To: Design. From: Engineering manager. Subject: cotton candy vending machine, kick-off

Operators of shopping centres and family parks want to sell cotton candy without staff. They order from our catalogue and expect a machine that spins, winds and hands out each portion by itself. We plan 300 a year.

**Product and use**
- A portion is 40 g, about 250 mm across, on the operators' paper sticks, 10 mm by 300 mm. The handling gear must carry 0.15 kg at the middle of the floss.
- Four colours of sugar, and 160 portions between refills.
- Two minutes from payment to pickup once warm.
- It stands alone all day in sticky, humid air, so it must rinse its own sugar passages.

**Site**
- Indoors, 230 V, 2,700 W at most.
- At most 1,500 mm wide and 2,300 mm high in place, and 320 kg. It rolls through a doorway of 800 by 2,000 mm; a sign may come off for that.
- It must not tip on a 10 degree slope with its doors open.

**Safety**
- IEC 60335-2-75 applies. Children will use it: nobody may touch hot or moving parts, and whatever closes the serving opening may press a hand with 75 N at most.

**Interfaces**
- Note and coin units on MDB, and our stock 21.5 inch touch screen, whose face is 476 by 270 mm.

**Money and shop**
- Works cost: €4,500. Tooling: €10 a machine over the first 600, so €6,000 in all.
- We are a sheet-metal and welding shop. The laser takes sheets of 3 by 1.5 m. Machining is one person with a lathe and a three-axis mill.

**Design reasoning**

### What the portion demands

The stick has three attitudes: upright when it is loaded, level over the spinning head, and nearly upright again at the customer. It also has to turn about its own axis to wind. That makes four motions.

A 250 mm ball needs 125 mm free all round the stick. The opening between the spinning chamber and the pickup bay is 393 mm deep, and its front edge is 149 mm from the stick's axis, so the ball has 24 mm to spare.

### Two bays, not one

Handing out the floss straight above the spinner would save over a third of the width, but it puts a child's hand over metal at 200 °C. I use a chamber on the right and a pickup bay on the left, with a wall between them. The floss must then travel from x 430 to about x -450.

A gantry would need some 880 mm of rail, a vertical slide, a tilt joint and the twirl. That is also four axes, with rails and belts open to airborne sugar. An arm with three parallel joints and a twirl has only rotary seals to keep clean, so the arm wins.

Its links are 200 and 120 mm, and the stick's tip reaches 710 mm from the shoulder. The shoulder turns from -50 to 140 degrees to serve both bays.

### Torque at full stretch

The worst case is the arm stretched level. I estimate 1.2 kg for the upper link with the elbow drive, 0.8 kg for the forearm with the wrist drive, and 0.6 kg for the hand.

- **Shoulder:** 9.81 × (1.2 × 0.18 + 0.8 × 0.305 + 0.6 × 0.375 + 0.15 × 0.61) = 7.6 N m. The drive gives 8 N m rated and 14 N m peak.
- **Elbow:** 9.81 × (0.8 × 0.105 + 0.6 × 0.175 + 0.15 × 0.41) = 2.5 N m, against 3 N m.
- **Wrist:** 9.81 × (0.6 × 0.055 + 0.15 × 0.29) = 0.75 N m, against 1 N m.

All three are closed-loop steppers with planetary gearboxes and power-off brakes. Each gearbox turns a short shaft in its own pair of bearings, 6002 at the shoulder and 6801 at the other two. The links are 8 mm 6061 plate, milled in two set-ups. Die castings would need tooling that we don't have money for.

### A hot head that nothing touches

A heater that spins with the head needs brushes for 5.2 A at up to 5,000 rpm, and a glowing wire burns stray sugar. I put a fixed 1,200 W induction coil under and round the cup instead, 3 mm away. A magnetic metal takes up far more of its heat, so cup and lid are turned from 430 stainless.

They weigh about 0.9 kg, so warming them by 180 K takes at least 0.9 × 460 × 180 / 1,200 = 62 s.

Sugar rises through the hollow spindle on a jet of air. A deflector throws it at the cup's wall, and the threads leave through 24 grooves, 0.2 mm deep, under the lid. Rinse water takes the same path, and air dries it.

A 5 g lump on the wall, 41 mm out, pulls with 0.005 × 0.041 × 524² = 56 N at full speed. The spinner therefore stands on four rubber mounts. A belt drives it, which leaves the spindle's lower end free for the sugar.

### Metering four colours, feeding sticks

Each auger has a groove 6 mm wide and 5 mm deep at a mean diameter of 15 mm. It moves 6 × 5 × π × 15 = 1.4 cm³ a turn, about 1.2 g. A portion takes 33 turns, or 33 s at 60 rpm, which fits the two minutes.

Four canisters of 2 kg hold 8,000 / 40 = 200 portions. The hopper takes about 220 sticks. Notched discs lift out one a turn, a cradle swings it upright, and it drops through a guide into the arm's socket. In dosers and stick feeder, sugar and sticks touch only stainless steel, acetal, aluminium and the canisters' polypropylene.

### The hatch and the hand

The pickup hatch is a 5 mm acrylic panel that slides upward by 450 mm. With its safety edge it leaves 361 by 428 mm clear. A swinging door would sweep into the queue.

A worm gearmotor and belt drive it with 35 N at most, and the panel weighs about 11 N, so it closes with 46 N. The safety edge opens it again when touched.

While the hatch is open, a contactor cuts the heater and all other drives, and the arm stands on its brakes. The four door switches and the stop button lie in the same circuit.

### A cabinet from flat sheet

€6,000 of tooling rules out moulded doors or panels. It leaves room for one simple mould, and I spend it on the drive pods: two a machine, 600 a year, with a deep shape that is slow to print. Caps and covers are laser sintered.

The cabinet is a frame of 40 × 3 square tube with 1.5 mm DC01 skins, laser cut, folded or rolled, and welded. A single wrap would be over 5 m long, more than the laser's 3 m, so the skin is a floor, a roof and two side shells. Skins of 2 mm would add 7 m² × 0.5 mm × 7.85 = 27 kg and put the full machine over its 320 kg.

The lower corners are rounded to 150 mm, so the side posts end 250 mm above the ground. On the right, which bears the spinner, dosers and heavier doors, a 6 mm brace carries each post on to the castor bar.

### Air, wires and hoses

Two blowers draw air up through the well and out by a duct at the back, past the electrics. The chamber's liner and ceiling end in sponge seals against its door.

The panel stands behind the chamber, with slotted ducts between its rows. The cables of elbow, wrist and twirl run in conduit outside the links, in loops from pod to pod, and end in one plug that passes the base box. The spinner's plug is sealed to IP67 because rinse water drips near it.

### Building and servicing it

The cabinet is welded and coated first. Spinner, stick feeder, dosers and electrical panel are built on benches. The spinner goes in from the front, then feeders, arm, electrics, pumps and tanks. The doors follow, on lift-off hinges, and the lock cams go on with the doors open. The sign comes last. For refilling, a slide shuts each canister before it is lifted out. The floss filter comes off inside the chamber by two thumb nuts.

### Check against the brief

- **Width:** met, 1,351 of 1,500 mm over the side light box and stop button.
- **Height:** met, about 2,025 of 2,300 mm with the sign.
- **Doorway:** met, 686 of 800 mm over note unit and rear locks, and 1,710 of 2,000 mm high without the sign.
- **Mass:** met empty, 280 of 320 kg by calculation. Sugar, sticks and water make it 280 + 13 + 20 = 313 kg: weigh it full, and cut the clean tank if it is over.
- **Power:** met. Heater and supplies deliver 1,200 + 600 + 200 = 2,000 W, about 2,100 W with losses, of 2,700 W.
- **Payload:** to be tested. At full stretch the shoulder needs 7.6 of its 8 N m by the estimated masses, and seal friction and the conduit's weight come on top. Quick moves use its peak. If it needs more than 8 N m at steady speed, it must get a larger motor.
- **Portion size:** met for 250 mm; 300 mm would brush the passage.
- **Colours and refills:** met, four colours and 200 portions against 160 if they sell evenly.
- **Two minutes:** to be tested; I estimate 100 s with a warm head.
- **Self-rinsing:** missed in chute, funnel and both sugar hoses, which need a water inlet and drying air; the rest is to be tested. The waste tank holds 8 L against 20 L of clean water, so it may need emptying first. It takes 50 ml for each of 160 portions, and must grow if rinsing needs more. Endurance in humid air needs a day-long run.
- **Hatch force:** not shown. It presses with 46 of 75 N by calculation, but the blow at 150 mm/s comes on top: measure it, and slow the hatch if it is too hard.
- **10 degrees:** to be tested with full canisters and empty tanks. The front wheels stand at least 208 mm ahead of the middle, enough for a central centre of gravity up to 208 / tan 10° = 1,180 mm high. The two front doors, about 30 and 20 kg, shift it some 60 mm forward when open, which leaves about 840 mm for a central one. But it lies further back. I estimate mass, height and distance behind the middle as follows: frame and sheets 150 kg, 800 and 30 mm; shut doors 80 kg, 920 and -30 mm; fittings 50 kg, 1,020 and 40 mm; sugar and sticks 13 kg, 1,500 and 140 mm. Together they lie (150 × 800 + 80 × 920 + 50 × 1,020 + 13 × 1,500) / 293 = 901 mm high and (150 × 30 - 80 × 30 + 50 × 40 + 13 × 140) / 293 = 20 mm back, which allows (208 + 20 - 60) / tan 10° = 953 mm. That is only 6% to spare on estimated masses, so a tilt test must confirm it before release.
- **IEC 60335-2-75 and touch safety:** missed as long as the well has no cover, and to be tested once it has one. The head's edge is about 630 mm sideways from the hatch. The shaped passage hinders an arm but may not stop a long one. A driven cover must therefore shut the well before the hatch can open, and stay shut until the hatch is closed; it costs one more drive and room in the chamber. Still to be worked out are where it parks, clear of arm, floss and blade, what drives it, and how a switch that proves it shut releases the hatch's motor.
- **Stick, screen and MDB interfaces:** met for the MDB units and the 476 by 270 mm screen. The socket's 10.2 mm bore must still be checked against the thickest, dampest sticks, and widened if they jam.
- **Works cost and tooling:** not costed. Parts, work and the pod's mould must be priced against €4,500 and €6,000, and the one machinist's hours counted.

One more weak spot: the 24 V loads add up to 25 A, all that the 600 W supply gives. The well's cover may therefore move only while the spinner stands still.

The model that follows doesn't have the cover yet. The cover, the tilt test and the other open points above hold up its release.

design.py (build123d, millimetres) builds the pieces and their assembly, and ends with product, the parts list, where each made piece names the folder of its shop programs. Its other words: bodies: what moves as one, the first standing still; joins: how the copies of a body hold; joints: a tree, each at 0 in the pose drawn; flexible: thin and springy; stops: copies that meet at the end of a range; loops: pins that close a linkage; couples: gears, screws, belts and cables; cables: drawn only; order: each copy with the way it comes from, and how far; show: about six seconds of the product at work; along: threaded on before the wire is fixed; yearly: how many are made in a year; spec: the ratings, loads, sizes and flows of such a product; drives: what moves each axis; tools: tool points with their payload; unit: two parts of one bought reducer or screw. Part 1 of 6:

FILE: design.py
"""Cotton candy vending machine: a welded cabinet with a four-axis floss arm, a spinner, sugar and stick feeders and a pickup hatch."""

import math
from functools import cache
from itertools import product as combinations

from build123d import *


CUT = Mode.SUBTRACT
UP, DOWN, FRONT, BACK, LEFT, RIGHT = (0, 0, 1), (0, 0, -1), (0, -1, 0), (0, 1, 0), (-1, 0, 0), (1, 0, 0)
HOME = Location()  # the sheets of cabinet and doors share the cabinet's origin, on the floor under its middle
PLACES = {}  # the places of each piece's copies


def level(z):
    return Plane.XY.offset(z)


def front(y):
    return Plane.XZ.offset(-y)


def side(x):
    return Plane.YZ.offset(x)


def grid(*values):
    return list(combinations(*(v if isinstance(v, (list, tuple, range)) else (v,) for v in values)))


def both(half, middle=0):
    return middle - half, middle + half


def polar(radius, angle):
    return radius * math.cos(math.radians(angle)), radius * math.sin(math.radians(angle))


def circle(diameter, count, z=0, start=0):
    return [(*polar(diameter / 2, start + 360 * k / count), z) for k in range(count)]


def facing(way, points):
    """Seats at the points, with their z along way: a screw's head lies on that side."""
    return [Plane(p, z_dir=way).location for p in points]


def on(frames, seats):
    """The seats, carried by each of the frames."""
    return [f * s for f in (frames if isinstance(frames, list) else [frames]) for s in seats]


def moved(seats, z):
    return [s * Pos(0, 0, z) for s in seats]


def frame(origin, x, z):
    return Plane(origin, x_dir=x, z_dir=z).location


def grown(box, by):
    return box[0] - by, box[1] + by, box[2] - by, box[3] + by


def middle(box):
    return (box[0] + box[1]) / 2, (box[2] + box[3]) / 2


def about(centre, width, height):
    return *both(width / 2, centre[0]), *both(height / 2, centre[1])


# ---------------------------------------------------------------- fastener holes
CLEAR = {3: 3.4, 4: 4.5, 5: 5.5, 6: 6.6, 8: 9}
PILOT, PASS = 3.2, 4.6  # for the 4.2 tapping screws
ACRYLIC_PILOT, ACRYLIC_DEPTH = 2.8, 14  # for the 3.5 tapping screws
SMALL_PILOT, SMALL_PASS = 2.3, 3.2  # for the 2.9 tapping screws
CLINCH_HOLE, CLINCH_BODY = {5: 6.4, 6: 8.7}, {5: (8.7, 2), 6: (11, 4)}
STANDOFF_HOLE = {3: 4.2, 4: 7.1}
STUD = 4  # flush-head studs, pressed in and painted over
EAR, EAR_T = 12, 2  # mounting ears of bought units

# ---------------------------------------------------------------- cabinet
HALF, BOTTOM, TOP, CORNER = 660, 100, 1710, 150
SKIN, PLATE = 1.5, 2
INSIDE, FLOOR, ROOF = HALF - SKIN, BOTTOM + SKIN, TOP - SKIN
SPLIT = -165
SHELL_FRONT, SHELL_BACK = -270, 295
SEAM, ROOF_SEAM = 490, 600  # welded and ground
TUBE, TUBE_WALL, TUBE_R = 40, 3, 4
ROWS = (SHELL_FRONT + 30, SHELL_BACK - 30)
BAY_FRONT, BAY_BACK = ROWS[0] + TUBE / 2, ROWS[1] - TUBE / 2
POST_X, POST_IN = INSIDE - TUBE / 2, INSIDE - TUBE
BEAM_END, BAY_BEAM_Z = 505, 364
WALL_L, WALL_R = both(SKIN / 2, SPLIT)
CHAMBER_FLOOR, DECK_X, DECK_Z, CHAMBER_BACK, CEILING = 470, 215, 575, 190, 1240
LOFT = CEILING + PLATE
PICKUP_FLOOR, PASSAGE = 700, (-205, 188, 702, 1200)
PASSAGE_FRONT = [(PASSAGE[0], 880, 10), (-110, 785, 40), (-25, 760, 10), (-25, PASSAGE[2], 3)]  # it follows the arm and the floss, and keeps a hand from the well
FLOOR_DRAIN, DRAIN_BODY, DRAIN_HOSE = Pos(0, -90, CHAMBER_FLOOR + SKIN), 24, 16
SIDE_WINDOW = (-180, 150, 628, 1180)
CASTOR_X, CASTOR_Y, CASTOR_HOLES, CASTOR_BAR, WHEEL, TRAIL = 440, (-228, 250), (80, 60), (100, 16), 63, 20  # far enough apart for 10 degrees with open doors
BRACE_T, BRACE_FOOT, BRACE_LAP = 6, 35, 40  # a brace carries each right post past the rounded corner to the castor bar
POST_PLAY = 0.5  # the ceiling is lowered over the centre posts
WALL_HOLE, CEILING_HOLE, RISER = 40, 50, (160, 226)  # grommets, and where the cables rise behind the chamber

PLACES["Base beam"] = [Pos(0, y, FLOOR + TUBE / 2) for y in ROWS]
PLACES["Top beam"] = [Pos(0, y, ROOF - TUBE / 2) for y in ROWS]
PLACES["Bay beam"] = [Pos(0, ROWS[0], BAY_BEAM_Z), Pos(0, ROWS[1], BAY_BEAM_Z) * Rot(180, 0, 0)]
PLACES["Centre post"] = [Pos(SPLIT, ROWS[0], 0), Pos(SPLIT, ROWS[1], 0) * Rot(0, 0, 180)]
PLACES["Left post"] = [Pos(-POST_X, y, 0) for y in ROWS]
PLACES["Right post"] = [Pos(POST_X, y, 0) for y in ROWS]
PLACES["Castor bar"] = [Pos(x, 0, FLOOR) for x in both(CASTOR_X)]
PLACES["Post brace"] = [frame((0, y, 0), RIGHT, FRONT) for y in (BAY_FRONT + BRACE_T, BAY_BACK)]
PLACES["Castor fork"] = [Pos(x, y, BOTTOM) * Rot(0, 0, 180) for x, y in grid(both(CASTOR_X), CASTOR_Y)]
AXLE = frame((0, -TRAIL, WHEEL / 2 - BOTTOM), BACK, RIGHT)
PLACES["Castor wheel"] = on(PLACES["Castor fork"], [AXLE])
CASTOR_SEATS = facing(DOWN, grid(both(CASTOR_HOLES[0] / 2), both(CASTOR_HOLES[1] / 2), -3))
PLACES["Castor screw"] = on(PLACES["Castor fork"], CASTOR_SEATS)
WALL_CABLES, WALL_WATER, LEAD_HOLE, SIGN_LEAD, SIGN_LEAD_Z = (218, 490), (120, 444), 12, (0, -190), 45
WALL_GROMMETS = facing(RIGHT, [(SPLIT, *WALL_CABLES), (SPLIT, *WALL_WATER)])
CEILING_GROMMETS = facing(UP, [(*RISER, CEILING + PLATE / 2)])
PLACES["Wall grommet"], PLACES["Ceiling grommet"] = WALL_GROMMETS, CEILING_GROMMETS
PLACES["Floor drain"], PLACES["Drain nut"] = [FLOOR_DRAIN], on(FLOOR_DRAIN, facing(DOWN, [(0, 0, -SKIN)]))

# ---------------------------------------------------------------- doors
PINK_FACE, BLUE_FACE, REAR_FACE, DOOR_GAP = -300, -325, 325, 2
PINK_IN, BLUE_IN, REAR_IN = PINK_FACE + SKIN, BLUE_FACE + SKIN, REAR_FACE - SKIN
FRONT_EDGE, REAR_EDGE = SHELL_FRONT - DOOR_GAP, SHELL_BACK + DOOR_GAP
PINK_DEPTH, BLUE_DEPTH = FRONT_EDGE - PINK_FACE, FRONT_EDGE - BLUE_FACE
PIVOT, HINGE_Z, HINGE_T, HINGE_PIN, HINGE_LIFT = 14, (290, 1500), 8, 6, 25  # concealed lift-off hinges
DOORS = {"blue": (-1, 1), "pink": (1, 1), "rear left": (-1, -1), "rear right": (1, -1)}  # toward its hinge side, toward the cabinet
PIVOTS = {name: (u * (HALF - PIVOT), (FRONT_EDGE if v > 0 else REAR_EDGE) - v * PIVOT) for name, (u, v) in DOORS.items()}


def hinge_frames(door, rise=0):
    u, v = DOORS[door]
    return [frame((*PIVOTS[door], z + rise), (u, 0, 0), (0, 0, u * v)) for z in HINGE_Z]


PLACES["Hinge arm"] = [f for door in DOORS for f in hinge_frames(door)]
PLACES["Hinge pin"] = [Pos(*PIVOTS[door], z + HINGE_T / 2) for door in DOORS for z in HINGE_Z]
PIN_COLLAR = 1.5
PLACES["Deep hinge lug"] = hinge_frames("blue", HINGE_T + PIN_COLLAR)
PLACES["Hinge lug"] = [f for door in list(DOORS)[1:] for f in hinge_frames(door, HINGE_T + PIN_COLLAR)]
ARC_X, ARC_LOW, ARC_HIGH = HALF - CORNER, BOTTOM + CORNER, TOP - CORNER
PLACES["Blue corner strip"] = [frame((-ARC_X, FRONT_EDGE, ARC_HIGH), UP, FRONT), frame((-ARC_X, FRONT_EDGE, ARC_LOW), LEFT, FRONT)]
PLACES["Pink corner strip"] = [frame((ARC_X, FRONT_EDGE, ARC_LOW), DOWN, FRONT)]
PLACES["Rear corner strip"] = [frame((x, REAR_FACE, z), way, FRONT) for x, z, way in ((-ARC_X, ARC_HIGH, UP), (-ARC_X, ARC_LOW, LEFT), (ARC_X, ARC_LOW, DOWN))]

LOCK_OFF, LOCK_Z, REAR_LOCK_Z, LOCK_STUDS, LOCK_BODY, CAM_LENGTH, CAM_SQUARE = 102, 606, (BOTTOM + TOP) / 2, 76, (26, 56), 62, 7
KEEPER, CAM_RAMP = (60, 24, 6), (16, 15)  # the ramp's length and angle: it draws in a door that stands 4.5 ajar
CAM_FLAG, CAM_PIN, CAM_THROW = 34, 8, 18  # the ramp's width; the pin for a lock rod, which stands that far beside and over the lock's axis
POST_FRONT, POST_BACK = ROWS[0] - TUBE / 2, ROWS[1] + TUBE / 2
FRONT_REACH, REAR_REACH = POST_FRONT - BLUE_FACE + 0.5, REAR_FACE - POST_BACK + 0.5
PLACES["Front lock case"] = PLACES["Front lock plug"] = [frame((SPLIT - LOCK_OFF, BLUE_FACE, LOCK_Z), RIGHT, FRONT)]
PLACES["Rear lock case"] = PLACES["Rear lock plug"] = [frame((SPLIT + s * LOCK_OFF, REAR_FACE, REAR_LOCK_Z), (-s, 0, 0), BACK) for s in (-1, 1)]
LOCKS = PLACES["Front lock case"] + PLACES["Rear lock case"]
PLACES["Lock cam"] = [f * Pos(0, 0, -reach - KEEPER[2]) for f, reach in zip(LOCKS, (FRONT_REACH, REAR_REACH, REAR_REACH))]
PLACES["Cam screw"] = on(PLACES["Lock cam"], facing(DOWN, [(0, 0, 0)]))
LOCK_SEATS = facing(DOWN, grid(0, both(LOCK_STUDS / 2), -SKIN))
PLACES["Lock nut"] = on(LOCKS, LOCK_SEATS)
PLACES["Lock keeper"] = [frame((SPLIT - KEEPER[0] / 2, POST_FRONT, LOCK_Z), RIGHT, FRONT), *(frame((x, POST_BACK, REAR_LOCK_Z), RIGHT, BACK) for x in both(KEEPER[0] / 2, SPLIT))]
# The front lock sits low, so its cam also lifts a rod, whose tip shoots into a keeper under the top beam and holds the top of both front doors
ROD_WIDTH, ROD_T, ROD_PLAY, ROD_TRAVEL, ROD_LAP = 10, KEEPER[2], (1.5, 0.8), 2 * CAM_THROW, 2  # play across the rod and through it; lap: how far its full thickness passes the keeper
ROD_GUIDE, FORK = (26, 9.5, 20), (14, 32, 24)  # guide: width, reach past the rod's middle, foot; fork: mouth and root from the lock's axis, height
BLUE_FLANGE, ROD_Y = SPLIT - DOOR_GAP / 2 - SKIN, FRONT_EDGE - 7
ROD_X, ROD_TIP_X = BLUE_FLANGE - 8, SPLIT - TUBE / 2 - ROD_GUIDE[0] / 2  # between its guides the rod keeps to the flange, clear of liner and ceiling
ROD_GUIDE_Z, ROD_JOG = (LOCK_Z + CAM_THROW + FORK[2] / 2 + DOOR_GAP, 1638), (1480, 1540)
PLACES["Cam pin"] = on(PLACES["Lock cam"][0], [Pos(CAM_THROW, CAM_THROW, KEEPER[2])])
PLACES["Lock rod"] = [frame((0, ROD_Y + ROD_T / 2, 0), RIGHT, FRONT)]
PLACES["Rod guide"] = [Pos(ROD_TIP_X, ROD_Y, z) for z in ROD_GUIDE_Z]
PLACES["Rod keeper"] = [Pos(ROD_TIP_X, ROD_Y, ROOF - TUBE - ROD_T) * Rot(0, 0, 180)]
ROD_TIP = ROOF - TUBE + ROD_LAP + CAM_RAMP[0]
TONGUE = (30, 700)  # the blue door shuts over it
PLACES["Door tongue"] = [frame((SPLIT, FRONT_EDGE, 1030), RIGHT, BACK)]
PLACES["Door buffer"] = on(PLACES["Centre post"], facing(BACK, grid(0, -TUBE / 2, (340, 1450))))
SWITCH_Z, STRIKER = 200, (16, 12, 40)
SWITCHES = [frame((s * 10, -TUBE / 2, SWITCH_Z), (s, 0, 0), FRONT) for s in (-1, 1)]
SWITCH_SEATS = facing(UP, grid(0, both(12), 3))
PLACES["Door switch"] = on(PLACES["Centre post"], SWITCHES)
PLACES["Door switch screw"] = on(PLACES["Door switch"], SWITCH_SEATS)
DOOR_EDGE = {1: FRONT_EDGE, -1: REAR_EDGE}
PLACES["Switch striker"] = [Pos(SPLIT + u * (DOOR_GAP / 2 + SKIN + STRIKER[0] / 2), DOOR_EDGE[v] - v * STRIKER[1] / 2, SWITCH_Z) for u, v in DOORS.values()]
LIFT_STOP = (*STRIKER[1::-1], POST_FRONT - FRONT_EDGE + STRIKER[1])  # it stands 2 over the striker, so that only an open door lifts off
PLACES["Lift stop"] = on(PLACES["Centre post"], [frame((x, -TUBE / 2, SWITCH_Z + STRIKER[2] / 2 + DOOR_GAP + LIFT_STOP[1] / 2), RIGHT, FRONT) for x in both(10.5)])
STIFFENER, STIFFENER_Z = (40, 25, 2), (250, TOP - 10)  # a tube along each rear door's free edge
PLACES["Door stiffener"] = [Pos(x, REAR_IN - STIFFENER[1] / 2, 0) for x in both(DOOR_GAP / 2 + SKIN + STIFFENER[0] / 2, SPLIT)]
# Liners and ceiling reach into the doors and end in seals, so that the blowers draw up through the well and nothing falls behind the doors
EDGE_SEAL, SEAL_GAP = (8, 6, 3), 6.8  # bulb, grip and wall; the bulb is 10 when free, and a shut door squeezes it by a third, to the gap
PINK_SILL, BLUE_SILL = (SPLIT + TUBE / 2, POST_IN), (-POST_IN, SPLIT - TUBE / 2)
PINK_SILL_Y, BLUE_SILL_Y = PINK_IN + SEAL_GAP, BLUE_IN + SEAL_GAP
PLACES["Floor seal"] = PLACES["Ceiling seal"] = PLACES["Pickup seal"] = [HOME]
EYE_T = 1.5  # a wire stay from each door's sill to a castor bar spares the hinges
STAY_TAPS = facing(UP, grid(0, CASTOR_Y, CASTOR_BAR[1]))
DOOR_EYES = facing(UP, [(u * CASTOR_X, DOOR_EDGE[v] - v * 12, FLOOR) for u, v in DOORS.values()])
BAR_EYES = facing(UP, [(u * CASTOR_X, CASTOR_Y[v < 0], FLOOR + CASTOR_BAR[1]) for u, v in DOORS.values()])
PLACES["Stay eye"], PLACES["Stay nut"] = DOOR_EYES + BAR_EYES, moved(DOOR_EYES, EYE_T)
PLACES["Stay screw"] = on(DOOR_EYES, facing(DOWN, [(0, 0, -SKIN)])) + moved(BAR_EYES, EYE_T)

# ---------------------------------------------------------------- pink door
WINDOW, WINDOW_FRAME, FRAME_R = (-42, 524, 598, 1168), (-112, 594, 494, 1240), 35
FRAME_T, BEZEL_T, GLOW = 10, 2, 7  # GLOW: the lit edge that the bezel leaves bare
SLITS, SLIT = grid(both(125, middle(WINDOW)[0]), (540, 559)), (206, 9)
WINDOW_LEDS, HATCH_LEDS, LED_GROOVE = 46, 26, (12, 4)
GLASS_T, GLASS_LAP, GASKET_T = 5, 12, 2  # the foam tape is 3 thick, and squeezed by a third
STRIP_T, STRIP_FOOT, STRIP_HOLE, LONG_STRIP, SHORT_STRIP = 1, 39, 32, 540, 300  # the lower screws lie under the floor's seal
SCREEN, SCREEN_CASE, SCREEN_RIM = (104, 580, 1336, 1606), 15, 8
BLANK, CARD_SLOT, CARD_BEZEL = (-86, 4, 1502, 1620), (-38, 1382), (110, 58, 8)
SPEAKER, SPEAKER_D, SPEAKER_HOLE, SPEAKER_PCD = (-20, 255), 94, 68, 82
EMBLEM, EMBLEM_D, EMBLEM_EYE, PETAL, PETAL_AT, DIFFUSER_T = (358, 317), 202, 70, 36, 58, 3


def pink(x, z):
    return frame((x, PINK_FACE, z), RIGHT, FRONT)


def blue(x, z):
    return frame((x, BLUE_FACE, z), RIGHT, FRONT)


def strip_seats(length):
    return facing(UP, grid(both(round(length * 0.3)), STRIP_HOLE, STRIP_T))


def strip_frames(pane, box, turns):
    """Along the edges of an opening: y away from the opening, z away from the skin."""
    return [pane * Rot(0, 0, turn) * Pos(0, (box[1] - box[0] if turn % 180 else box[3] - box[2]) / 2, 0) for turn in turns]


FRONT_PANE = frame((middle(WINDOW)[0], PINK_IN, middle(WINDOW)[1]), LEFT, BACK)
SIDE_PANE = frame((INSIDE, *middle(SIDE_WINDOW)), FRONT, LEFT)
PLACES["Front gasket"], PLACES["Front glass"] = [FRONT_PANE], moved([FRONT_PANE], GASKET_T)
PLACES["Side gasket"], PLACES["Side glass"] = [SIDE_PANE], moved([SIDE_PANE], GASKET_T)
PLACES["Glazing strip"] = strip_frames(FRONT_PANE, WINDOW, (0, 90, 180, 270)) + strip_frames(SIDE_PANE, SIDE_WINDOW, (90, 270))
PLACES["Short glazing strip"] = strip_frames(SIDE_PANE, SIDE_WINDOW, (0, 180))
PLACES["Window screw"] = on(PLACES["Glazing strip"][:4], strip_seats(LONG_STRIP))
PLACES["Side window nut"] = on(PLACES["Glazing strip"][4:], strip_seats(LONG_STRIP)) + on(PLACES["Short glazing strip"], strip_seats(SHORT_STRIP))
PLACES["Side window stud"] = moved(PLACES["Side window nut"], -STRIP_T - SKIN)
PLACES["Window light frame"] = PLACES["Window LED strip"] = [pink(0, 0)]
PLACES["Window bezel"] = moved([pink(0, 0)], FRAME_T)
PLACES["Touch screen"] = [pink(*middle(SCREEN))]
SCREEN_PANE = frame((middle(SCREEN)[0], PINK_IN, middle(SCREEN)[1]), LEFT, BACK)
BRACKET_SEAT = facing(UP, [(0, 14, STRIP_T)])
PLACES["Screen bracket"] = on(strip_frames(SCREEN_PANE, grown(SCREEN, SCREEN_CASE), (0, 180)), [Pos(x, 0, 0) for x in both(170)])
PLACES["Screen nut"] = on(PLACES["Screen bracket"], BRACKET_SEAT)
PLACES["Screen stud"] = moved(PLACES["Screen nut"], -STRIP_T - SKIN)
PLACES["Blanking plate"] = [pink(*middle(BLANK))]
BLANK_SEATS = facing(DOWN, grid(0, both(48), SKIN))
PLACES["Blanking stud"] = on(PLACES["Blanking plate"], BLANK_SEATS)
PLACES["Blanking nut"] = moved(PLACES["Blanking stud"], 2 * SKIN)
PLACES["Card bezel"] = PLACES["Card reader"] = [pink(*CARD_SLOT)]
CARD_SEATS, CARD_MOUTH = facing(DOWN, grid(both(42), 0, -SKIN - EAR_T)), (56, 5)
PLACES["Card reader screw"] = on(pink(*CARD_SLOT), CARD_SEATS)
PLACES["Speaker grille"] = PLACES["Speaker"] = [pink(*SPEAKER)]
SPEAKER_SEATS = facing(UP, circle(SPEAKER_PCD, 4, SKIN, 45))
PLACES["Speaker screw"] = on(pink(*SPEAKER), SPEAKER_SEATS)
PLACES["Emblem flower"] = moved([pink(*EMBLEM)], -SKIN)
PLACES["Emblem diffuser"] = PLACES["Emblem lamp"] = moved([pink(*EMBLEM)], -SKIN - DIFFUSER_T)

# ---------------------------------------------------------------- blue door and hatch
HATCH, HATCH_FRAME = (-609, -248, 762, 1216), (-657, -200, 718, 1260)
HATCH_T, HATCH_LAP, HATCH_R, HATCH_TRAVEL, HATCH_PLAY = 5, (10.5, 12), 40, 450, 0.8
HATCH_PANEL = (HATCH[0] - HATCH_LAP[0], HATCH[1] + HATCH_LAP[0], HATCH[2] - HATCH_LAP[1], HATCH[3] + HATCH_LAP[1])
RAIL, RAIL_Z, HATCH_STOP = (10, 12, 2, 14), (751, 1600), (20, 10)  # F section: height, channel, wall, foot
HATCH_Y = BLUE_IN + (RAIL[0] + HATCH_T) / 2
BELT_X, BELT_Y, PULLEY_Z, BRACKET_Y, GT2 = -212, -309.5, (732, 1262), -301, (9.3, 10.7, 6)
BELT_TAKE_UP = 6  # the idler and the spinner's motor sit in slots
HATCH_BRACKET = (-238, -196, -170, 712, 1296)
CLAMP_X, CLAMP_H, CLAMP_BACK, HATCH_SENSOR_X = (-312, -250, -233, -217), 20, -303, -228
SAFETY_EDGE, HATCH_MAGNET, HATCH_SWITCH = (HATCH[1] - HATCH[0] - 2, 10), (6, 3), (8, 30)  # the edge opens the hatch again when it is touched
NOTE, NOTE_BEZEL, NOTE_STUDS = (-511, 594), (88, 102), (104, 116)
COIN, COIN_PLATE, COIN_BODY, COIN_STUDS = (-362, 603), (62, 126), (36, 96), (50, 110)
CASH, CASH_BOX = (COIN[0], 475), (150, 130, 85)

PLACES["Hatch light frame"] = PLACES["Hatch LED strip"] = [blue(0, 0)]
PLACES["Hatch bezel"] = moved([blue(0, 0)], FRAME_T)
PLACES["Hatch frame screw"] = facing(BACK, grid((HATCH[0] - 36, HATCH[1] + 36), BLUE_IN, (820, 1160)))
PLACES["Hatch panel"] = [frame((0, HATCH_Y, 0), RIGHT, FRONT)]
PLACES["Hatch rail"] = [Pos(HATCH_PANEL[k] + s * (RAIL[2] + HATCH_PLAY), BLUE_IN, sum(RAIL_Z) / 2) * Rot(0, 90 - 90 * s, 0) for k, s in ((0, -1), (1, 1))]
RAIL_SEATS = facing(BACK, grid(RAIL[3] / 2, RAIL[2], (-380, 0, 380)))
PLACES["Hatch rail nut"] = on(PLACES["Hatch rail"], RAIL_SEATS)
PLACES["Hatch rail stud"] = moved(PLACES["Hatch rail nut"], -RAIL[2] - SKIN)
PLACES["Safety edge"] = on(PLACES["Hatch panel"], [Pos(middle(HATCH)[0], HATCH_PANEL[2] - SAFETY_EDGE[1] / 2)])
PLACES["Hatch stop"] = [Pos(x, BLUE_IN + HATCH_STOP[1] / 2, z) for x, z in (*grid(HATCH_PANEL[:2], HATCH_PANEL[2] - HATCH_STOP[1]), (middle(HATCH)[0], HATCH_PANEL[3] + HATCH_TRAVEL))]
PLACES["Hatch drive nut"] = facing(BACK, grid(HATCH_BRACKET[2] - 11, BLUE_IN + PLATE, (780, 1000, 1220)))
PLACES["Hatch drive stud"] = moved(PLACES["Hatch drive nut"], -PLATE - SKIN)
HATCH_MOTOR, IDLER = (frame((BELT_X, BRACKET_Y + PLATE, z), RIGHT, FRONT) for z in PULLEY_Z[::-1])
PLACES["Hatch motor"] = PLACES["Hatch motor shaft"] = [HATCH_MOTOR]
WORM_SEATS = facing(UP, grid(both(8), (-8, 25), PLATE))
PLACES["Hatch motor screw"] = on(HATCH_MOTOR, WORM_SEATS)
BELT_RISE = BRACKET_Y + PLATE - BELT_Y
PLACES["Hatch pulley"], PLACES["Hatch idler"] = moved([HATCH_MOTOR], BELT_RISE), moved([IDLER], BELT_RISE)
PLACES["Hatch idler hub"] = PLACES["Hatch belt"] = PLACES["Hatch idler"]
PLACES["Hatch pulley screw"] = on(PLACES["Hatch pulley"], facing(LEFT, [(-8.5, 0, 7.5)]))
PLACES["Idler screw"], PLACES["Idler nut"] = moved(PLACES["Hatch idler"], 5), on(IDLER, facing(DOWN, [(0, 0, 0)]))
PLACES["Belt clamp"] = [Pos(0, 0, HATCH_PANEL[2])]
CLAMP_SEATS = facing(BACK, grid(range(CLAMP_X[0] + 6, CLAMP_X[1], 25), HATCH_Y + 11, 6))
PLACES["Belt clamp screw"] = on(PLACES["Belt clamp"], CLAMP_SEATS)
CLAMP_MAGNET = facing(FRONT, [(HATCH_SENSOR_X, CLAMP_BACK, CLAMP_H / 2)])
PLACES["Hatch magnet"] = on(PLACES["Belt clamp"], CLAMP_MAGNET)
PLACES["Hatch switch"], PLACES["Hatch sensor"] = (facing(FRONT, [(HATCH_SENSOR_X, BRACKET_Y, HATCH_PANEL[2] + CLAMP_H / 2 + z)]) for z in (0, HATCH_TRAVEL))
PLACES["Hatch switch nut"], PLACES["Hatch sensor nut"] = (on(PLACES[name], facing(DOWN, [(0, 0, -PLATE)])) for name in ("Hatch switch", "Hatch sensor"))
PLACES["Note acceptor"], PLACES["Coin acceptor"], PLACES["Cash box"] = [blue(*NOTE)], [blue(*COIN)], [blue(*CASH)]
NOTE_SEATS = facing(DOWN, grid(both(NOTE_STUDS[0] / 2), both(NOTE_STUDS[1] / 2), -SKIN - EAR_T))
COIN_SEATS = facing(DOWN, grid(both(COIN_STUDS[0] / 2), both(COIN_STUDS[1] / 2), -SKIN))
CASH_SEATS = facing(DOWN, grid(both(CASH_BOX[0] / 2 + 8), 40, -SKIN - EAR_T))
PLACES["Payment nut"] = on(blue(*NOTE), NOTE_SEATS) + on(blue(*CASH), CASH_SEATS)
PLACES["Payment stud"] = moved(PLACES["Payment nut"], -EAR_T - SKIN)
PLACES["Coin acceptor nut"] = on(blue(*COIN), COIN_SEATS)

# ---------------------------------------------------------------- signs
SIGN_Y, SIGN_Z, SIGN_T, SIGN_FACE_T, PLAQUE_T = -239, TOP + 4, 20, 3, 5
SIGN = frame((0, SIGN_Y, SIGN_Z), RIGHT, FRONT)
SIGN_OUTLINE = [(-490, 0, 15), (450, 0, 20), (470, 71, 70), (438, 126, 30), (452, 231, 80), (325, 294, 200), (120, 236, 200), (-50, 300, 110),
                (-116, 256, 15), (-156, 294, 20), (-180, 276, 8), (-238, 310, 25), (-268, 272, 12), (-305, 286, 40), (-338, 272, 20),
                (-428, 322, 25), (-458, 243, 25), (-545, 191, 45), (-498, 118, 25), (-510, 66, 80)]
SIGN_ROOM, SIGN_FEET = (-455, 405, 22, 212), (-300, 280)
SIGN_SEATS = facing(DOWN, grid((-440, -150, 130, 400), (11, 225), -SKIN))
FOOT, FOOT_T, FOOT_HOLES = (100, 85, 90), 3, (40, 70)
PLACES["Sign body"] = PLACES["Sign back"] = PLACES["Sign lamp"] = [SIGN]
PLACES["Sign face"] = moved([SIGN], SIGN_T)
PLACES["Sign back screw"] = on(SIGN, SIGN_SEATS)
PLAQUES = SIGN * Pos(0, 0, SIGN_T + SIGN_FACE_T)
PLACES["Sign star"] = [PLAQUES * Pos(-385, 178) * Rot(0, 0, 18)]
PLACES["Lilac drop"], PLACES["Blue drop"], PLACES["Pink drop"] = ([PLAQUES * Pos(x, y) * Rot(0, 0, turn)] for x, y, turn in ((-240, 222, 8), (-165, 178, -10), (-90, 150, -12)))
PLACES["Sign cloud"] = [PLAQUES * Pos(x, y) * Rot(0, 0, turn) for x, y, turn in ((-420, 42, 0), (-195, 38, 0), (385, 205, -60), (400, 68, -75))]
PLACES["Sign foot"] = [Pos(x, SIGN_Y + SKIN, TOP) for x in SIGN_FEET]
FOOT_SEATS = facing(UP, grid(0, FOOT_HOLES, FOOT_T))
PLACES["Sign foot screw"] = on(PLACES["Sign foot"], FOOT_SEATS)
PLACES["Sign foot nut"] = on(PLACES["Sign foot screw"], facing(DOWN, [(0, 0, -FOOT_T - SKIN)]))
LIGHT_BOX, LIGHT_BOX_R, LIGHT_BOX_RIM = (-178, 258, 1335, 1640), 45, 16
LIGHT_BOX_AT = frame((HALF, *middle(LIGHT_BOX)), BACK, RIGHT)
LIGHT_BOX_SIZE = (LIGHT_BOX[1] - LIGHT_BOX[0], LIGHT_BOX[3] - LIGHT_BOX[2])
PLACES["Light box body"] = PLACES["Light box lamp"] = [LIGHT_BOX_AT]
PLACES["Light box face"] = moved([LIGHT_BOX_AT], SIGN_T)
LIGHT_BOX_SEATS = facing(DOWN, grid(both(150), both((LIGHT_BOX_SIZE[1] - LIGHT_BOX_RIM) / 2), -SKIN))
PLACES["Light box screw"] = on(LIGHT_BOX_AT, LIGHT_BOX_SEATS)

# ---------------------------------------------------------------- arm
# A joint's frame lies on the rear face of the link that carries it, z toward the window.
SHOULDER_X, SHOULDER_Z, UPPER_LENGTH, FORE_LENGTH, SOCKET_END = -122, 709, 200, 120, 135
POSE = {"shoulder": 43, "elbow": -68, "wrist": 25}
RANGE = {"shoulder": (-50, 140), "elbow": (-85, 115), "wrist": (-110, 110)}
LINK_T, LINK_GAP, ROOT_R, NECK, PAD, PAD_R = 8, 2, 21, 17, (62, 56), 14
LAYER = LINK_T + LINK_GAP
BEARINGS = {"6002": (15, 32, 9, 20.4), "6801": (12, 21, 5, 14.9), "6800": (10, 19, 5, 12.9), "6201": (12, 32, 10, 18.4)}  # bore, outside, width, inner ring
LARGE = dict(bearing="6002", span=9, case=60, housing=65, length=45, collar=26, square=11, end=5, key=(5, 16, 2.3), bolt=5, pcd=52, pilot=40, pilot_h=3, shaft=14, out=25, sensor=36, spacer=20, seal=(26, 4))
SMALL = dict(bearing="6801", span=15, case=36, housing=36, length=24, collar=17, square=9, end=4, key=(2, 10, 1), bolt=3, pcd=28, pilot=22, pilot_h=2, shaft=8, flat=3.5, out=20, sensor=22, spacer=14, seal=(20, 3))
JOINTS = {"shoulder": LARGE, "elbow": SMALL, "wrist": SMALL}
MOTORS = {"shoulder": (52, 57, 56, 30), "elbow": (38, 42, 34, 22), "wrist": (36, 35, 28, 22)}  # gearbox length, motor square, motor length, brake length
ENCODER_LENGTH, SEAT, SEAT_GRIP = 10, 2, 0.01  # the bearings' seats are a light press
STOP_R, STOP_PIN, STOP_GROOVE, STOP_GRIP = 16, 4, (5, 2.5), 0.03  # elbow and wrist: a pin in an arc groove
BUFFER_R, BUFFER_PIN, BUFFER_ANGLE = 34, 6, 47  # shoulder: two pins that the link's edges meet just past its range
CAP, CAP_H, CAP_PCD = 32, 10, 22
POD_ROWS, POD_WALL, POD_BOSS, POD_NOSE = ((0, 62, 56, 14), (124, 57, 51, 14), (146, 40, 34, 13)), 2, 27.5, (26, 16, 8)
CONDUIT = 10
BASE_PLATE, BASE_SEATS = (80, 104), facing(UP, grid(both(27), both(41), LINK_T))
BOX_X, BOX_TOP, BOX_CONDUIT = SHOULDER_X + 42, 770, (130, 746)  # the conduit leaves above the shoulder's motor
GLAND_PLATE, GLAND_AT = (84, 38), frame((BOX_X, *BOX_CONDUIT), BACK, RIGHT)
PLUG_WAY, GLAND_SEATS = (56, 26), facing(UP, grid(both(35), 0, PLATE))  # the arm's plug passes here
PLACES["Gland plate"], PLACES["Gland plate screw"] = [GLAND_AT], on(GLAND_AT, GLAND_SEATS)

SHOULDER = frame((SHOULDER_X, 0, SHOULDER_Z), RIGHT, FRONT)
UPPER = SHOULDER * Pos(0, 0, LAYER) * Rot(0, 0, POSE["shoulder"])
ELBOW = UPPER * Pos(UPPER_LENGTH, 0, 0)
FORE = ELBOW * Pos(0, 0, LAYER) * Rot(0, 0, POSE["elbow"])
WRIST = FORE * Pos(FORE_LENGTH, 0, 0)
HAND = WRIST * Pos(0, 0, LAYER) * Rot(0, 0, POSE["wrist"])
CARRIER, MOVING = {"shoulder": SHOULDER, "elbow": ELBOW, "wrist": WRIST}, {"shoulder": UPPER, "elbow": FORE, "wrist": HAND}


def gearbox_seats(size, z=LINK_T):
    return facing(UP, circle(size["pcd"], 4, z, 45))


def bearing_heights(size):
    """Where the front and the rear bearing stand."""
    first = SEAT - BEARINGS[size["bearing"]][2]
    return first, first - size["span"]


def keyway(size):
    """Where it begins and ends in a joint's shaft, and the cross hole that the broach runs out into."""
    start = size["pilot_h"] + 1 - size["length"]
    return start, start + size["key"][1] + 2, size["key"][0] + 1


def sensor_seat(size):
    return facing(UP, [(0, size["sensor"], LINK_T)])


def magnet_seat(size):
    return facing(UP, [(size["sensor"], 0, 0)])


def stop_seats(joint):
    low, high = RANGE[joint]
    return facing(UP, [(*polar(BUFFER_R, a), 0) for a in (low - BUFFER_ANGLE, high + BUFFER_ANGLE)] if joint == "shoulder" else [(-STOP_R, 0, 0)])


def stop_bore(joint):
    return (BUFFER_PIN if joint == "shoulder" else STOP_PIN) - STOP_GRIP


CAP_SEATS, POD_SEATS = facing(UP, grid(both(CAP_PCD / 2), 0, CAP_H - 2)), facing(DOWN, grid(both(POD_BOSS), 0, -POD_WALL))
for joint, size in JOINTS.items():
    kind, name, fixed = "Shoulder" if size is LARGE else "Joint", joint.capitalize(), CARRIER[joint]
    turning = MOVING[joint] * Pos(0, 0, -LAYER)
    for piece, places in {
        f"{kind} housing": [fixed], f"{kind} shaft": [turning], f"{kind} spacer": moved([turning], SEAT), f"{kind} seal": moved([fixed], LINK_T - size["seal"][1]),
        **{f"{kind} bearing {race}": [fixed * Pos(0, 0, z) for z in bearing_heights(size)] for race in ("outer", "inner")},
        f"{kind} gearbox screw": on(fixed, gearbox_seats(size)),
        f"{kind} end washer": moved([MOVING[joint]], LINK_T), f"{kind} end screw": moved([MOVING[joint]], LINK_T + 1),
        f"{name} output": moved([turning], -size["length"]),
        **{f"{name} {part}": moved([fixed], -size["length"]) for part in ("gearbox", "motor", "rotor", "brake", "encoder")},
        f"{kind} stop pin": on(fixed, stop_seats(joint)), "Home sensor": on(fixed, sensor_seat(size)), "Home magnet": on(MOVING[joint], magnet_seat(size)),
    }.items():
        PLACES[piece] = PLACES.get(piece, []) + places
JOINT_SLEEVE = SMALL["span"] - BEARINGS["6801"][2]
PLACES["Joint sleeve"] = moved(PLACES["Joint shaft"], bearing_heights(SMALL)[0] - JOINT_SLEEVE)
PLACES["Base plate"], PLACES["Upper link"], PLACES["Forearm"], PLACES["Wrist plate"] = [SHOULDER], [UPPER], [FORE], [HAND]
PLACES["Base plate screw"] = on(SHOULDER, BASE_SEATS)
PLACES["Base plate nut"] = on(PLACES["Base plate screw"], facing(DOWN, [(0, 0, -LINK_T - PLATE)]))
PLACES["Pivot cap"] = moved([UPPER, FORE], LINK_T)
PLACES["Cap screw"] = on(PLACES["Pivot cap"], CAP_SEATS)
PLACES["Drive pod"] = [ELBOW, WRIST]
PLACES["Pod screw"] = on(PLACES["Drive pod"], POD_SEATS)

# The spindle's frame lies on its motor's face (NEMA 14), z along the stick, y toward the window.
HAND_R, HAND_END, BLOCK, BLOCK_AT, BLOCK_LENGTH, NEMA14 = 28, 75, 36, 46, 26, (26, 22)
TWIRL = HAND * frame((BLOCK_AT, 0, LINK_T + BLOCK / 2), BACK, RIGHT)
STICK_Y = round(TWIRL.position.Y)
STICK, STICK_BORE, SOCKET_D, SOCKET_FLARE, SOCKET_AT = (10, 300), 10.2, 22, (28, 22), BLOCK_LENGTH - 2
SOCKET_LENGTH, SOCKET_TAIL, SPRING_SEAT, SPRING_WINDOW = SOCKET_END - BLOCK_AT - SOCKET_AT, (8, 18), 9, (8, 7, 22, 43)
SPRING_T, SPRING_W, SPRING_SCREW_Z, SPRING_NOSE = 0.6, 6, 12, (2.9, 35)  # a stick bends the leaf by 1.6, for 12 N
TWIRL_BEARINGS, SPINDLE_SCREW_Z = (3, SOCKET_AT - BEARINGS["6800"][2]), 12
BLOCK_SCREW_X, BLOCK_SCREW_V = BLOCK_AT + BLOCK_LENGTH / 2, 7
TWIRL_SEATS = facing(UP, grid(both(NEMA14[0] / 2), both(NEMA14[0] / 2), BLOCK_LENGTH))
BLOCK_SEATS = facing(DOWN, grid(BLOCK_SCREW_X, both(BLOCK_SCREW_V), 0))
COVER_SEATS = facing(UP, grid(BLOCK_SCREW_X, both(BLOCK_SCREW_V), LINK_T + BLOCK + 3))
HOOD, HOOD_H, HOOD_CABLE, HAND_CABLE, HAND_BUSH = (40, 74, -26, 27), 14, (52, 18.5), (52, 21.5), 7
HOOD_SEATS = facing(DOWN, grid((HOOD[0] + 7, HOOD[1] - 7), HOOD[2] + 8, -HOOD_H + 2))
PLACES["Spindle block"] = PLACES["Twirl motor"] = PLACES["Twirl rotor"] = PLACES["Spindle"] = [TWIRL]
PLACES["Spindle bearing outer"] = PLACES["Spindle bearing inner"] = [TWIRL * Pos(0, 0, z) for z in TWIRL_BEARINGS]
PLACES["Twirl motor screw"] = on(TWIRL, TWIRL_SEATS)
PLACES["Spindle set screw"] = on(TWIRL, facing(RIGHT, [(6, 0, SPINDLE_SCREW_Z)]))
PLACES["Stick socket"] = PLACES["Grip spring"] = moved([TWIRL], SOCKET_AT)
PLACES["Socket set screw"] = on(PLACES["Stick socket"], facing(FRONT, [(0, -9, SPRING_SCREW_Z)]))
PLACES["Grip spring screw"] = on(PLACES["Stick socket"], facing(BACK, [(0, SPRING_SEAT + SPRING_T, SPRING_SCREW_Z)]))
PLACES["Spindle cover"] = PLACES["Cable hood"] = [HAND]
PLACES["Cable bush"] = [HAND * Pos(*HAND_CABLE)]
PLACES["Block screw"], PLACES["Cover screw"], PLACES["Hood screw"] = on(HAND, BLOCK_SEATS), on(HAND, COVER_SEATS), on(HAND, HOOD_SEATS)

# ---------------------------------------------------------------- blade and chamber fittings
BLADE = frame((189, STICK_Y + PLATE / 2, 1089), RIGHT, FRONT) * Rot(0, 0, 26)
BLADE_SIZE, BLADE_SHANK, NOZZLE_TAB = (150, 36), (292, 16), (-46, -19, 28)
BLADE_RIB, BLADE_FOOT = (40, 24), (238, 22)  # a folded back and a wider foot let the tip bear a wiping hand, 55 N
BLADE_SEATS = facing(UP, grid((250, 280), -13, PLATE))
HANGER, HANGER_T = (400, 462, 1176, 36), 4
NOZZLE = BLADE * frame((BLADE_SIZE[0] + 2 * PLATE, sum(NOZZLE_TAB[:2]) / 2, 17), BACK, RIGHT)
PLACES["Shaping blade"], PLACES["Blade screw"] = [BLADE], on(BLADE, BLADE_SEATS)
PLACES["Hanger screw"] = facing(DOWN, grid((HANGER[0] + 12, HANGER[1] - 12), STICK_Y + 25, CEILING - HANGER_T))
PLACES["Mist nozzle"], PLACES["Nozzle nut"] = [NOZZLE], on(NOZZLE, facing(DOWN, [(0, 0, -PLATE)]))

# ---------------------------------------------------------------- spinner and well
WELL_X, MODULE_Z, MODULE_T = 430, 415, 3
WELL = Pos(WELL_X, STICK_Y, 0)
MODULE = WELL * Pos(0, 0, MODULE_Z)
RIM_D, MOUTH_D, RIM_Z, RIM_PCD, SKIRT_D, DECK_HOLE, SLEEVE_T, SLEEVE_H = 310, 240, DECK_Z + 35, 280, 306, 250, 1, 120
INNER_SLEEVE, INNER_SLEEVE_Z = (180, 55), 30
RAIL_X, RAIL_BAR, MOUNT_Y, MOUNT = 65, (40, 8), (-60, 90), (25, 20)
RAIL_BOTTOM = BAY_BEAM_Z + TUBE / 2
MODULE_PLATE, BELT_CENTRES, HTD, NEMA23 = (-85, 85, -80, 212), 175, (15.35, 17.5, 9), (47.14, 38.1)
HOUSING, HOUSING_FLANGE, HOUSING_SPIGOT, HOUSING_PCD, HOUSING_LIP = (52, 46), (76, 8), 40, (64, 42), 28
LOW_BEARING, HIGH_BEARING, PULLEY_TOP, PULLEY_H = 2, HOUSING[1] - BEARINGS["6201"][2], -6, 19
HEATER_T, HEATER, HEATER_PCD, HEATER_GAP, HEATER_LIP = 3, (122, 68, 17), 86, 3, 15
SPINDLE_BORE, SPINDLE_NECK, SPINDLE_FLANGE, CUP_Z = 8, 16, (60, 6), 74
CUP, CUP_ROOM, CUP_PCD, LID_T, LID_PCD, LID_SCREWS, LID_VENTS, EXIT = (100, 22), (82, 16), 46, 4, 91, 24, (32, 7), (4, 0.2)
DEFLECTOR, LID_HOLE = (50, 12, 4, 18), 4.2  # disc, height, air gap and hub; the lid is centred by its screws
FUNNEL_AT, FUNNEL_SEAT, FUNNEL_RISE, EJECTOR = (135, 190), 40, 52, (40, 28)
TRAY = (WELL_X - 140, WELL_X + 170, BAY_FRONT, BAY_BACK)
TRAY_Z, TRAY_T, TRAY_H, DRAIN = 305, 1, (72, 30), (WELL_X - 100, STICK_Y)
STUB = (20, 2, 20)

RIM_SEATS = facing(UP, circle(RIM_PCD, 6, PLATE))
PLACES["Well rim"] = PLACES["Well skirt"] = PLACES["Outer sleeve"] = [WELL * Pos(0, 0, RIM_Z)]
PLACES["Rim screw"] = on(PLACES["Well rim"], RIM_SEATS)
PLACES["Rim standoff"] = moved(PLACES["Rim screw"], DECK_Z - RIM_Z - PLATE)
PLACES["Spinner rail"] = [Pos(x, 0, RAIL_BOTTOM) for x in both(RAIL_X, WELL_X)]
GUARD, GUARD_H, GUARD_EAR = (32, -30, 206), 28, 15  # half width, front, back
SEAL_HOUSING, LIP_SEAL, SEAL_DEPTH = 12, (19, 3), 5  # it is centred on the spindle's tail, and carries lip seal and ejector
SPINDLE_TAIL, EJECTOR_PORTS = -MODULE_T - GUARD_H - SEAL_DEPTH - LIP_SEAL[1] - 1, {"water": -9, "sugar": -12, "air": -22}
PLACES["Seal housing"] = moved([MODULE], -MODULE_T - GUARD_H)  # it hangs on the guard, and so sways with the spindle
PLACES["Spindle seal"], PLACES["Ejector"] = moved(PLACES["Seal housing"], -SEAL_DEPTH - LIP_SEAL[1]), moved(PLACES["Seal housing"], -SEAL_HOUSING)
EJECTOR_SEATS = facing(UP, grid(0, both(14), SKIN))
PLACES["Ejector screw"] = on(PLACES["Seal housing"], EJECTOR_SEATS)
PLACES["Funnel bracket"] = PLACES["Sugar funnel"] = [WELL * Pos(*FUNNEL_AT, RAIL_BOTTOM + RAIL_BAR[1] + FUNNEL_RISE)]
MOUNT_SEATS = facing(UP, grid(both(RAIL_X), MOUNT_Y, 0))
PLACES["Mount nut"] = on(MODULE, MOUNT_SEATS)
PLACES["Rubber mount"] = moved(PLACES["Mount nut"], -MODULE_T - MOUNT[1])
PLACES["Module plate"] = PLACES["Spinner housing"] = PLACES["Spinner spindle"] = [MODULE]
HOUSING_SEATS, HEATER_PLATE_SEATS = facing(DOWN, circle(HOUSING_PCD[0], 4, -MODULE_T, 45)), facing(UP, circle(HOUSING_PCD[1], 4, HEATER_T))
PLACES["Spinner housing screw"] = on(MODULE, HOUSING_SEATS)
PLACES["Spinner bearing outer"] = PLACES["Spinner bearing inner"] = [MODULE * Pos(0, 0, z) for z in (LOW_BEARING, HIGH_BEARING)]
PLACES["Outer bearing spacer"] = PLACES["Inner bearing spacer"] = moved([MODULE], LOW_BEARING + BEARINGS["6201"][2])
PLACES["Pulley spacer"] = PLACES["Spindle pulley"] = PLACES["Spinner belt"] = moved([MODULE], PULLEY_TOP)
SPINNER_MOTOR = MODULE * Pos(0, BELT_CENTRES, 0)
PLACES["Spinner motor"] = PLACES["Spinner rotor"] = [SPINNER_MOTOR]
PLACES["Motor pulley"] = moved([SPINNER_MOTOR], PULLEY_TOP)
MOTOR_SEATS = facing(DOWN, grid(both(NEMA23[0] / 2), both(NEMA23[0] / 2), -MODULE_T))
PLACES["Spinner motor screw"] = on(SPINNER_MOTOR, MOTOR_SEATS)
PULLEY_SCREW_Z = 3.5 - PULLEY_H
PLACES["Pulley screw"] = [PLACES[name][0] * facing(RIGHT, [(x + 6, 0, PULLEY_SCREW_Z)])[0] for name, x in (("Spindle pulley", 6), ("Motor pulley", 3.5))]
PLACES["Belt guard"] = moved([MODULE], -MODULE_T)
GUARD_SEATS = facing(DOWN, grid(both(GUARD[0] + GUARD_EAR / 2), (20, 150), -SKIN))
PLACES["Guard screw"] = on(PLACES["Belt guard"], GUARD_SEATS)
PLACES["Heater plate"] = moved([MODULE], HOUSING[1])
PLACES["Heater plate screw"] = on(PLACES["Heater plate"], HEATER_PLATE_SEATS)
HEATER_SEATS = facing(DOWN, circle(HEATER_PCD, 3, 0, 90))
PLACES["Ring heater"], PLACES["Heater screw"] = PLACES["Heater plate"], on(PLACES["Heater plate"], HEATER_SEATS)
PLACES["Inner sleeve"] = moved([MODULE], INNER_SLEEVE_Z)
PLACES["Head cup"] = moved([MODULE], CUP_Z)
CUP_SEATS, LID_SEATS = facing(UP, circle(CUP_PCD, 4, CUP[1] - CUP_ROOM[1], 45)), facing(UP, circle(LID_PCD, LID_SCREWS, LID_T))
PLACES["Cup screw"] = on(PLACES["Head cup"], CUP_SEATS)
PLACES["Head lid"] = PLACES["Sugar deflector"] = moved([MODULE], CUP_Z + CUP[1])
PLACES["Lid screw"], PLACES["Deflector screw"] = on(PLACES["Head lid"], LID_SEATS), moved(PLACES["Head lid"], LID_T)
PLACES["Tray screw"] = [s for y, way in ((BAY_FRONT + TRAY_T, BACK), (BAY_BACK - TRAY_T, FRONT)) for s in facing(way, grid(both(105, WELL_X), y, BAY_BEAM_Z))]

# ---------------------------------------------------------------- sugar dosers, over the ceiling
DOSER = Pos(427, 205, LOFT)  # on the ceiling, under the block's outlet face
DOSER_PITCH, DOSER_BLOCK, DOSER_Z, DOSER_BORE, INLET, INLET_DEPTH = 70, (280, 100, 40), 113, 20.5, 26, 15
DOSER_AXIS, DOSER_X = DOSER_Z + DOSER_BLOCK[2] / 2, [DOSER_PITCH * (k - 1.5) for k in range(4)]
AUGER, AUGER_JOURNAL, AUGER_LEAD, AUGER_GROOVE = (20, 10, 97), 22, 9, 6
DOSER_PLATE_T, STAND_FOOT, CHUTE, CHUTE_T = 3, 24, (150, 125, 14, 24, 34), 1  # chute: half width and height at the top, at the bottom, depth
CANISTER, CANISTER_FOOT = (68, 170, 250), (66, 96, 8)
SLIDE, SLIDE_TRAVEL = (30, -44, 56, 3, 5), 30  # width, ends and faces; it is drawn out to shut the outlet before a canister is lifted
DOSERS = [frame((x, -DOSER_BLOCK[1] - DOSER_PLATE_T, DOSER_AXIS), RIGHT, BACK) for x in DOSER_X]
PLACES["Doser block"] = PLACES["Doser stand"] = PLACES["Doser motor plate"] = PLACES["Chute plate"] = PLACES["Sugar chute"] = [DOSER]
PLACES["Doser motor"] = PLACES["Doser motor shaft"] = on(DOSER, DOSERS)
PLACES["Auger"] = moved(PLACES["Doser motor"], DOSER_PLATE_T + 0.5)
AUGER_SEAT = facing(RIGHT, [(SMALL["flat"] + 6, 0, 9)])
PLACES["Auger set screw"] = on(PLACES["Auger"], AUGER_SEAT)
DOSER_MOTOR_SEATS = on(DOSERS, gearbox_seats(SMALL, DOSER_PLATE_T))
PLACES["Doser motor screw"] = on(DOSER, DOSER_MOTOR_SEATS)
STAND_SEATS = facing(DOWN, grid(both(DOSER_PITCH), (-20, -80), DOSER_Z - PLATE))
MOTOR_PLATE_SEATS = facing(FRONT, grid((-DOSER_PITCH, 0, DOSER_PITCH), -DOSER_BLOCK[1] - DOSER_PLATE_T, DOSER_AXIS))
CHUTE_SEATS = facing(BACK, grid((-DOSER_PITCH, 0, DOSER_PITCH), SKIN, DOSER_AXIS + 8))
STAND_FEET = facing(UP, grid(both(DOSER_BLOCK[0] / 2 + STAND_FOOT - 8), (-20, -80), PLATE))

PLACES["Doser screw"] = on(DOSER, STAND_SEATS + MOTOR_PLATE_SEATS + CHUTE_SEATS)
PLACES["Doser stand screw"] = on(DOSER, STAND_FEET)
CHUTE_OUTLET = (0, SKIN + CHUTE[4] / 2 - 1, CHUTE[3])
PLACES["Hose stub"] = [DOSER * Pos(CHUTE_OUTLET), Pos(*DRAIN, TRAY_Z)]
PLACES["Sugar canister"] = on(DOSER, [Pos(x, -DOSER_BLOCK[1] / 2, DOSER_Z + DOSER_BLOCK[2]) for x in DOSER_X])
PLACES["Canister cap"] = PLACES["Canister slide"] = PLACES["Sugar canister"]

# ---------------------------------------------------------------- stick feeder, over the ceiling
# The sticks lie front to back. Notched discs lift one a turn out of the hopper and drop it in the cradle, which swings upright;
# the stick's end rides on the guide's dome until it falls through the bore.
FEEDER = Pos(60, STICK_Y, LOFT)  # on the ceiling, at the drop hole
HOPPER_Y, ROLLER_AT, ROLLER_SHAFT, ROLLER_FLOAT = (21, 27 + STICK[1]), (-82, 96), 20, 2
DISC, DISC_PITCH, NOTCH = (100, 3), 82, (10.8, 10.2)
LEFT_WALL, RIGHT_WALL, RAMP = [(-44.5, 26), (-114, 75), (-114, 200)], [(60, 200), (60, 94), (0, 52)], [(64, -45), (46, -30)]  # from the roller's axis; 220 sticks
END_PLATE, END_FOOT = (ROLLER_AT[0] + LEFT_WALL[-1][0] - 4, ROLLER_AT[0] + RAMP[0][0], ROLLER_AT[1] + LEFT_WALL[-1][1]), 22
PLACES["Right hopper wall"] = PLACES["Left hopper wall"] = PLACES["Stick ramp"] = [FEEDER * Pos(ROLLER_AT[0], 0, ROLLER_AT[1])]
PLACES["Front end plate"] = PLACES["Rear end plate"] = PLACES["Cradle bracket"] = [FEEDER]
ROLLER_MOTOR, ROLLER_BUSH = (frame((ROLLER_AT[0], y, ROLLER_AT[1]), DOWN, BACK) for y in (HOPPER_Y[0] - PLATE - DOSER_PLATE_T, HOPPER_Y[1] + PLATE))
PLACES["Roller motor"] = PLACES["Roller motor shaft"] = PLACES["Roller motor plate"] = [FEEDER * ROLLER_MOTOR]
PLACES["Roller motor screw"] = on(FEEDER * ROLLER_MOTOR, gearbox_seats(SMALL, DOSER_PLATE_T))
ROLLER_LENGTH = HOPPER_Y[1] - HOPPER_Y[0] - 1 - ROLLER_FLOAT
PLACES["Stick roller"] = moved(PLACES["Roller motor"], DOSER_PLATE_T + PLATE + 1)
PLACES["Roller disc"] = on(PLACES["Stick roller"], [Pos(0, 0, ROLLER_LENGTH / 2 + DISC_PITCH * (k - 1.5)) for k in range(4)])
ROLLER_SEAT = facing(RIGHT, [(SMALL["flat"] + 6, 0, 7)])
PLACES["Roller set screw"] = on(PLACES["Stick roller"], ROLLER_SEAT)
ROLLER_PLATE, BUSH = (68, 54), (40, 28, 4, 18)  # diameter and screw circle; the bush's thickness and its journal's length
BUSH_SEATS, ROLLER_PLATE_SEATS = facing(UP, circle(BUSH[1], 3, BUSH[2])), facing(DOWN, circle(ROLLER_PLATE[1], 3, start=60))
PLACES["Roller plate screw"] = on(FEEDER * ROLLER_MOTOR, ROLLER_PLATE_SEATS)
PLACES["Roller bush"], PLACES["Roller bush screw"] = [FEEDER * ROLLER_BUSH], on(FEEDER * ROLLER_BUSH, BUSH_SEATS)
CRADLE_Z, CRADLE_Y, CRADLE_T, CRADLE_SIDES, DOME = 30, (20, 300), 1, (-15, 20, 50), 18  # sides: the lip, the wall and its height
CRADLE, CRANK = FEEDER * Pos(0, 0, CRADLE_Z), (12, -12, 58, -10, 30)  # the crank's thickness, ends and edges
CRANK_X = CRADLE_SIDES[1] + CRADLE_T
CRADLE_MOTOR, CRADLE_BRACKET = frame((DOME + 1 + SMALL["out"], 0, CRADLE_Z), FRONT, LEFT), (72, 54, 34)  # width, height, foot
PLACES["Stick cradle"] = PLACES["Cradle crank"] = [CRADLE]
PLACES["Cradle motor"] = PLACES["Cradle motor shaft"] = [FEEDER * CRADLE_MOTOR]
PLACES["Cradle motor screw"] = on(FEEDER * CRADLE_MOTOR, gearbox_seats(SMALL, DOSER_PLATE_T))
CRANK_SEAT = facing(FRONT, [(CRANK_X + CRANK[0] / 2, -SMALL["flat"] - 8, 0)])
PLACES["Crank set screw"] = on(CRADLE, CRANK_SEAT)
FEEDER_FEET = facing(UP, grid(both(65, sum(END_PLATE[:2]) / 2), (HOPPER_Y[0] - END_FOOT + 8, HOPPER_Y[1] + END_FOOT - 8), PLATE))
BRACKET_FEET = facing(UP, grid(CRADLE_MOTOR.position.X + 20, both(28), DOSER_PLATE_T))
PLACES["Feeder screw"] = on(FEEDER, FEEDER_FEET + BRACKET_FEET)
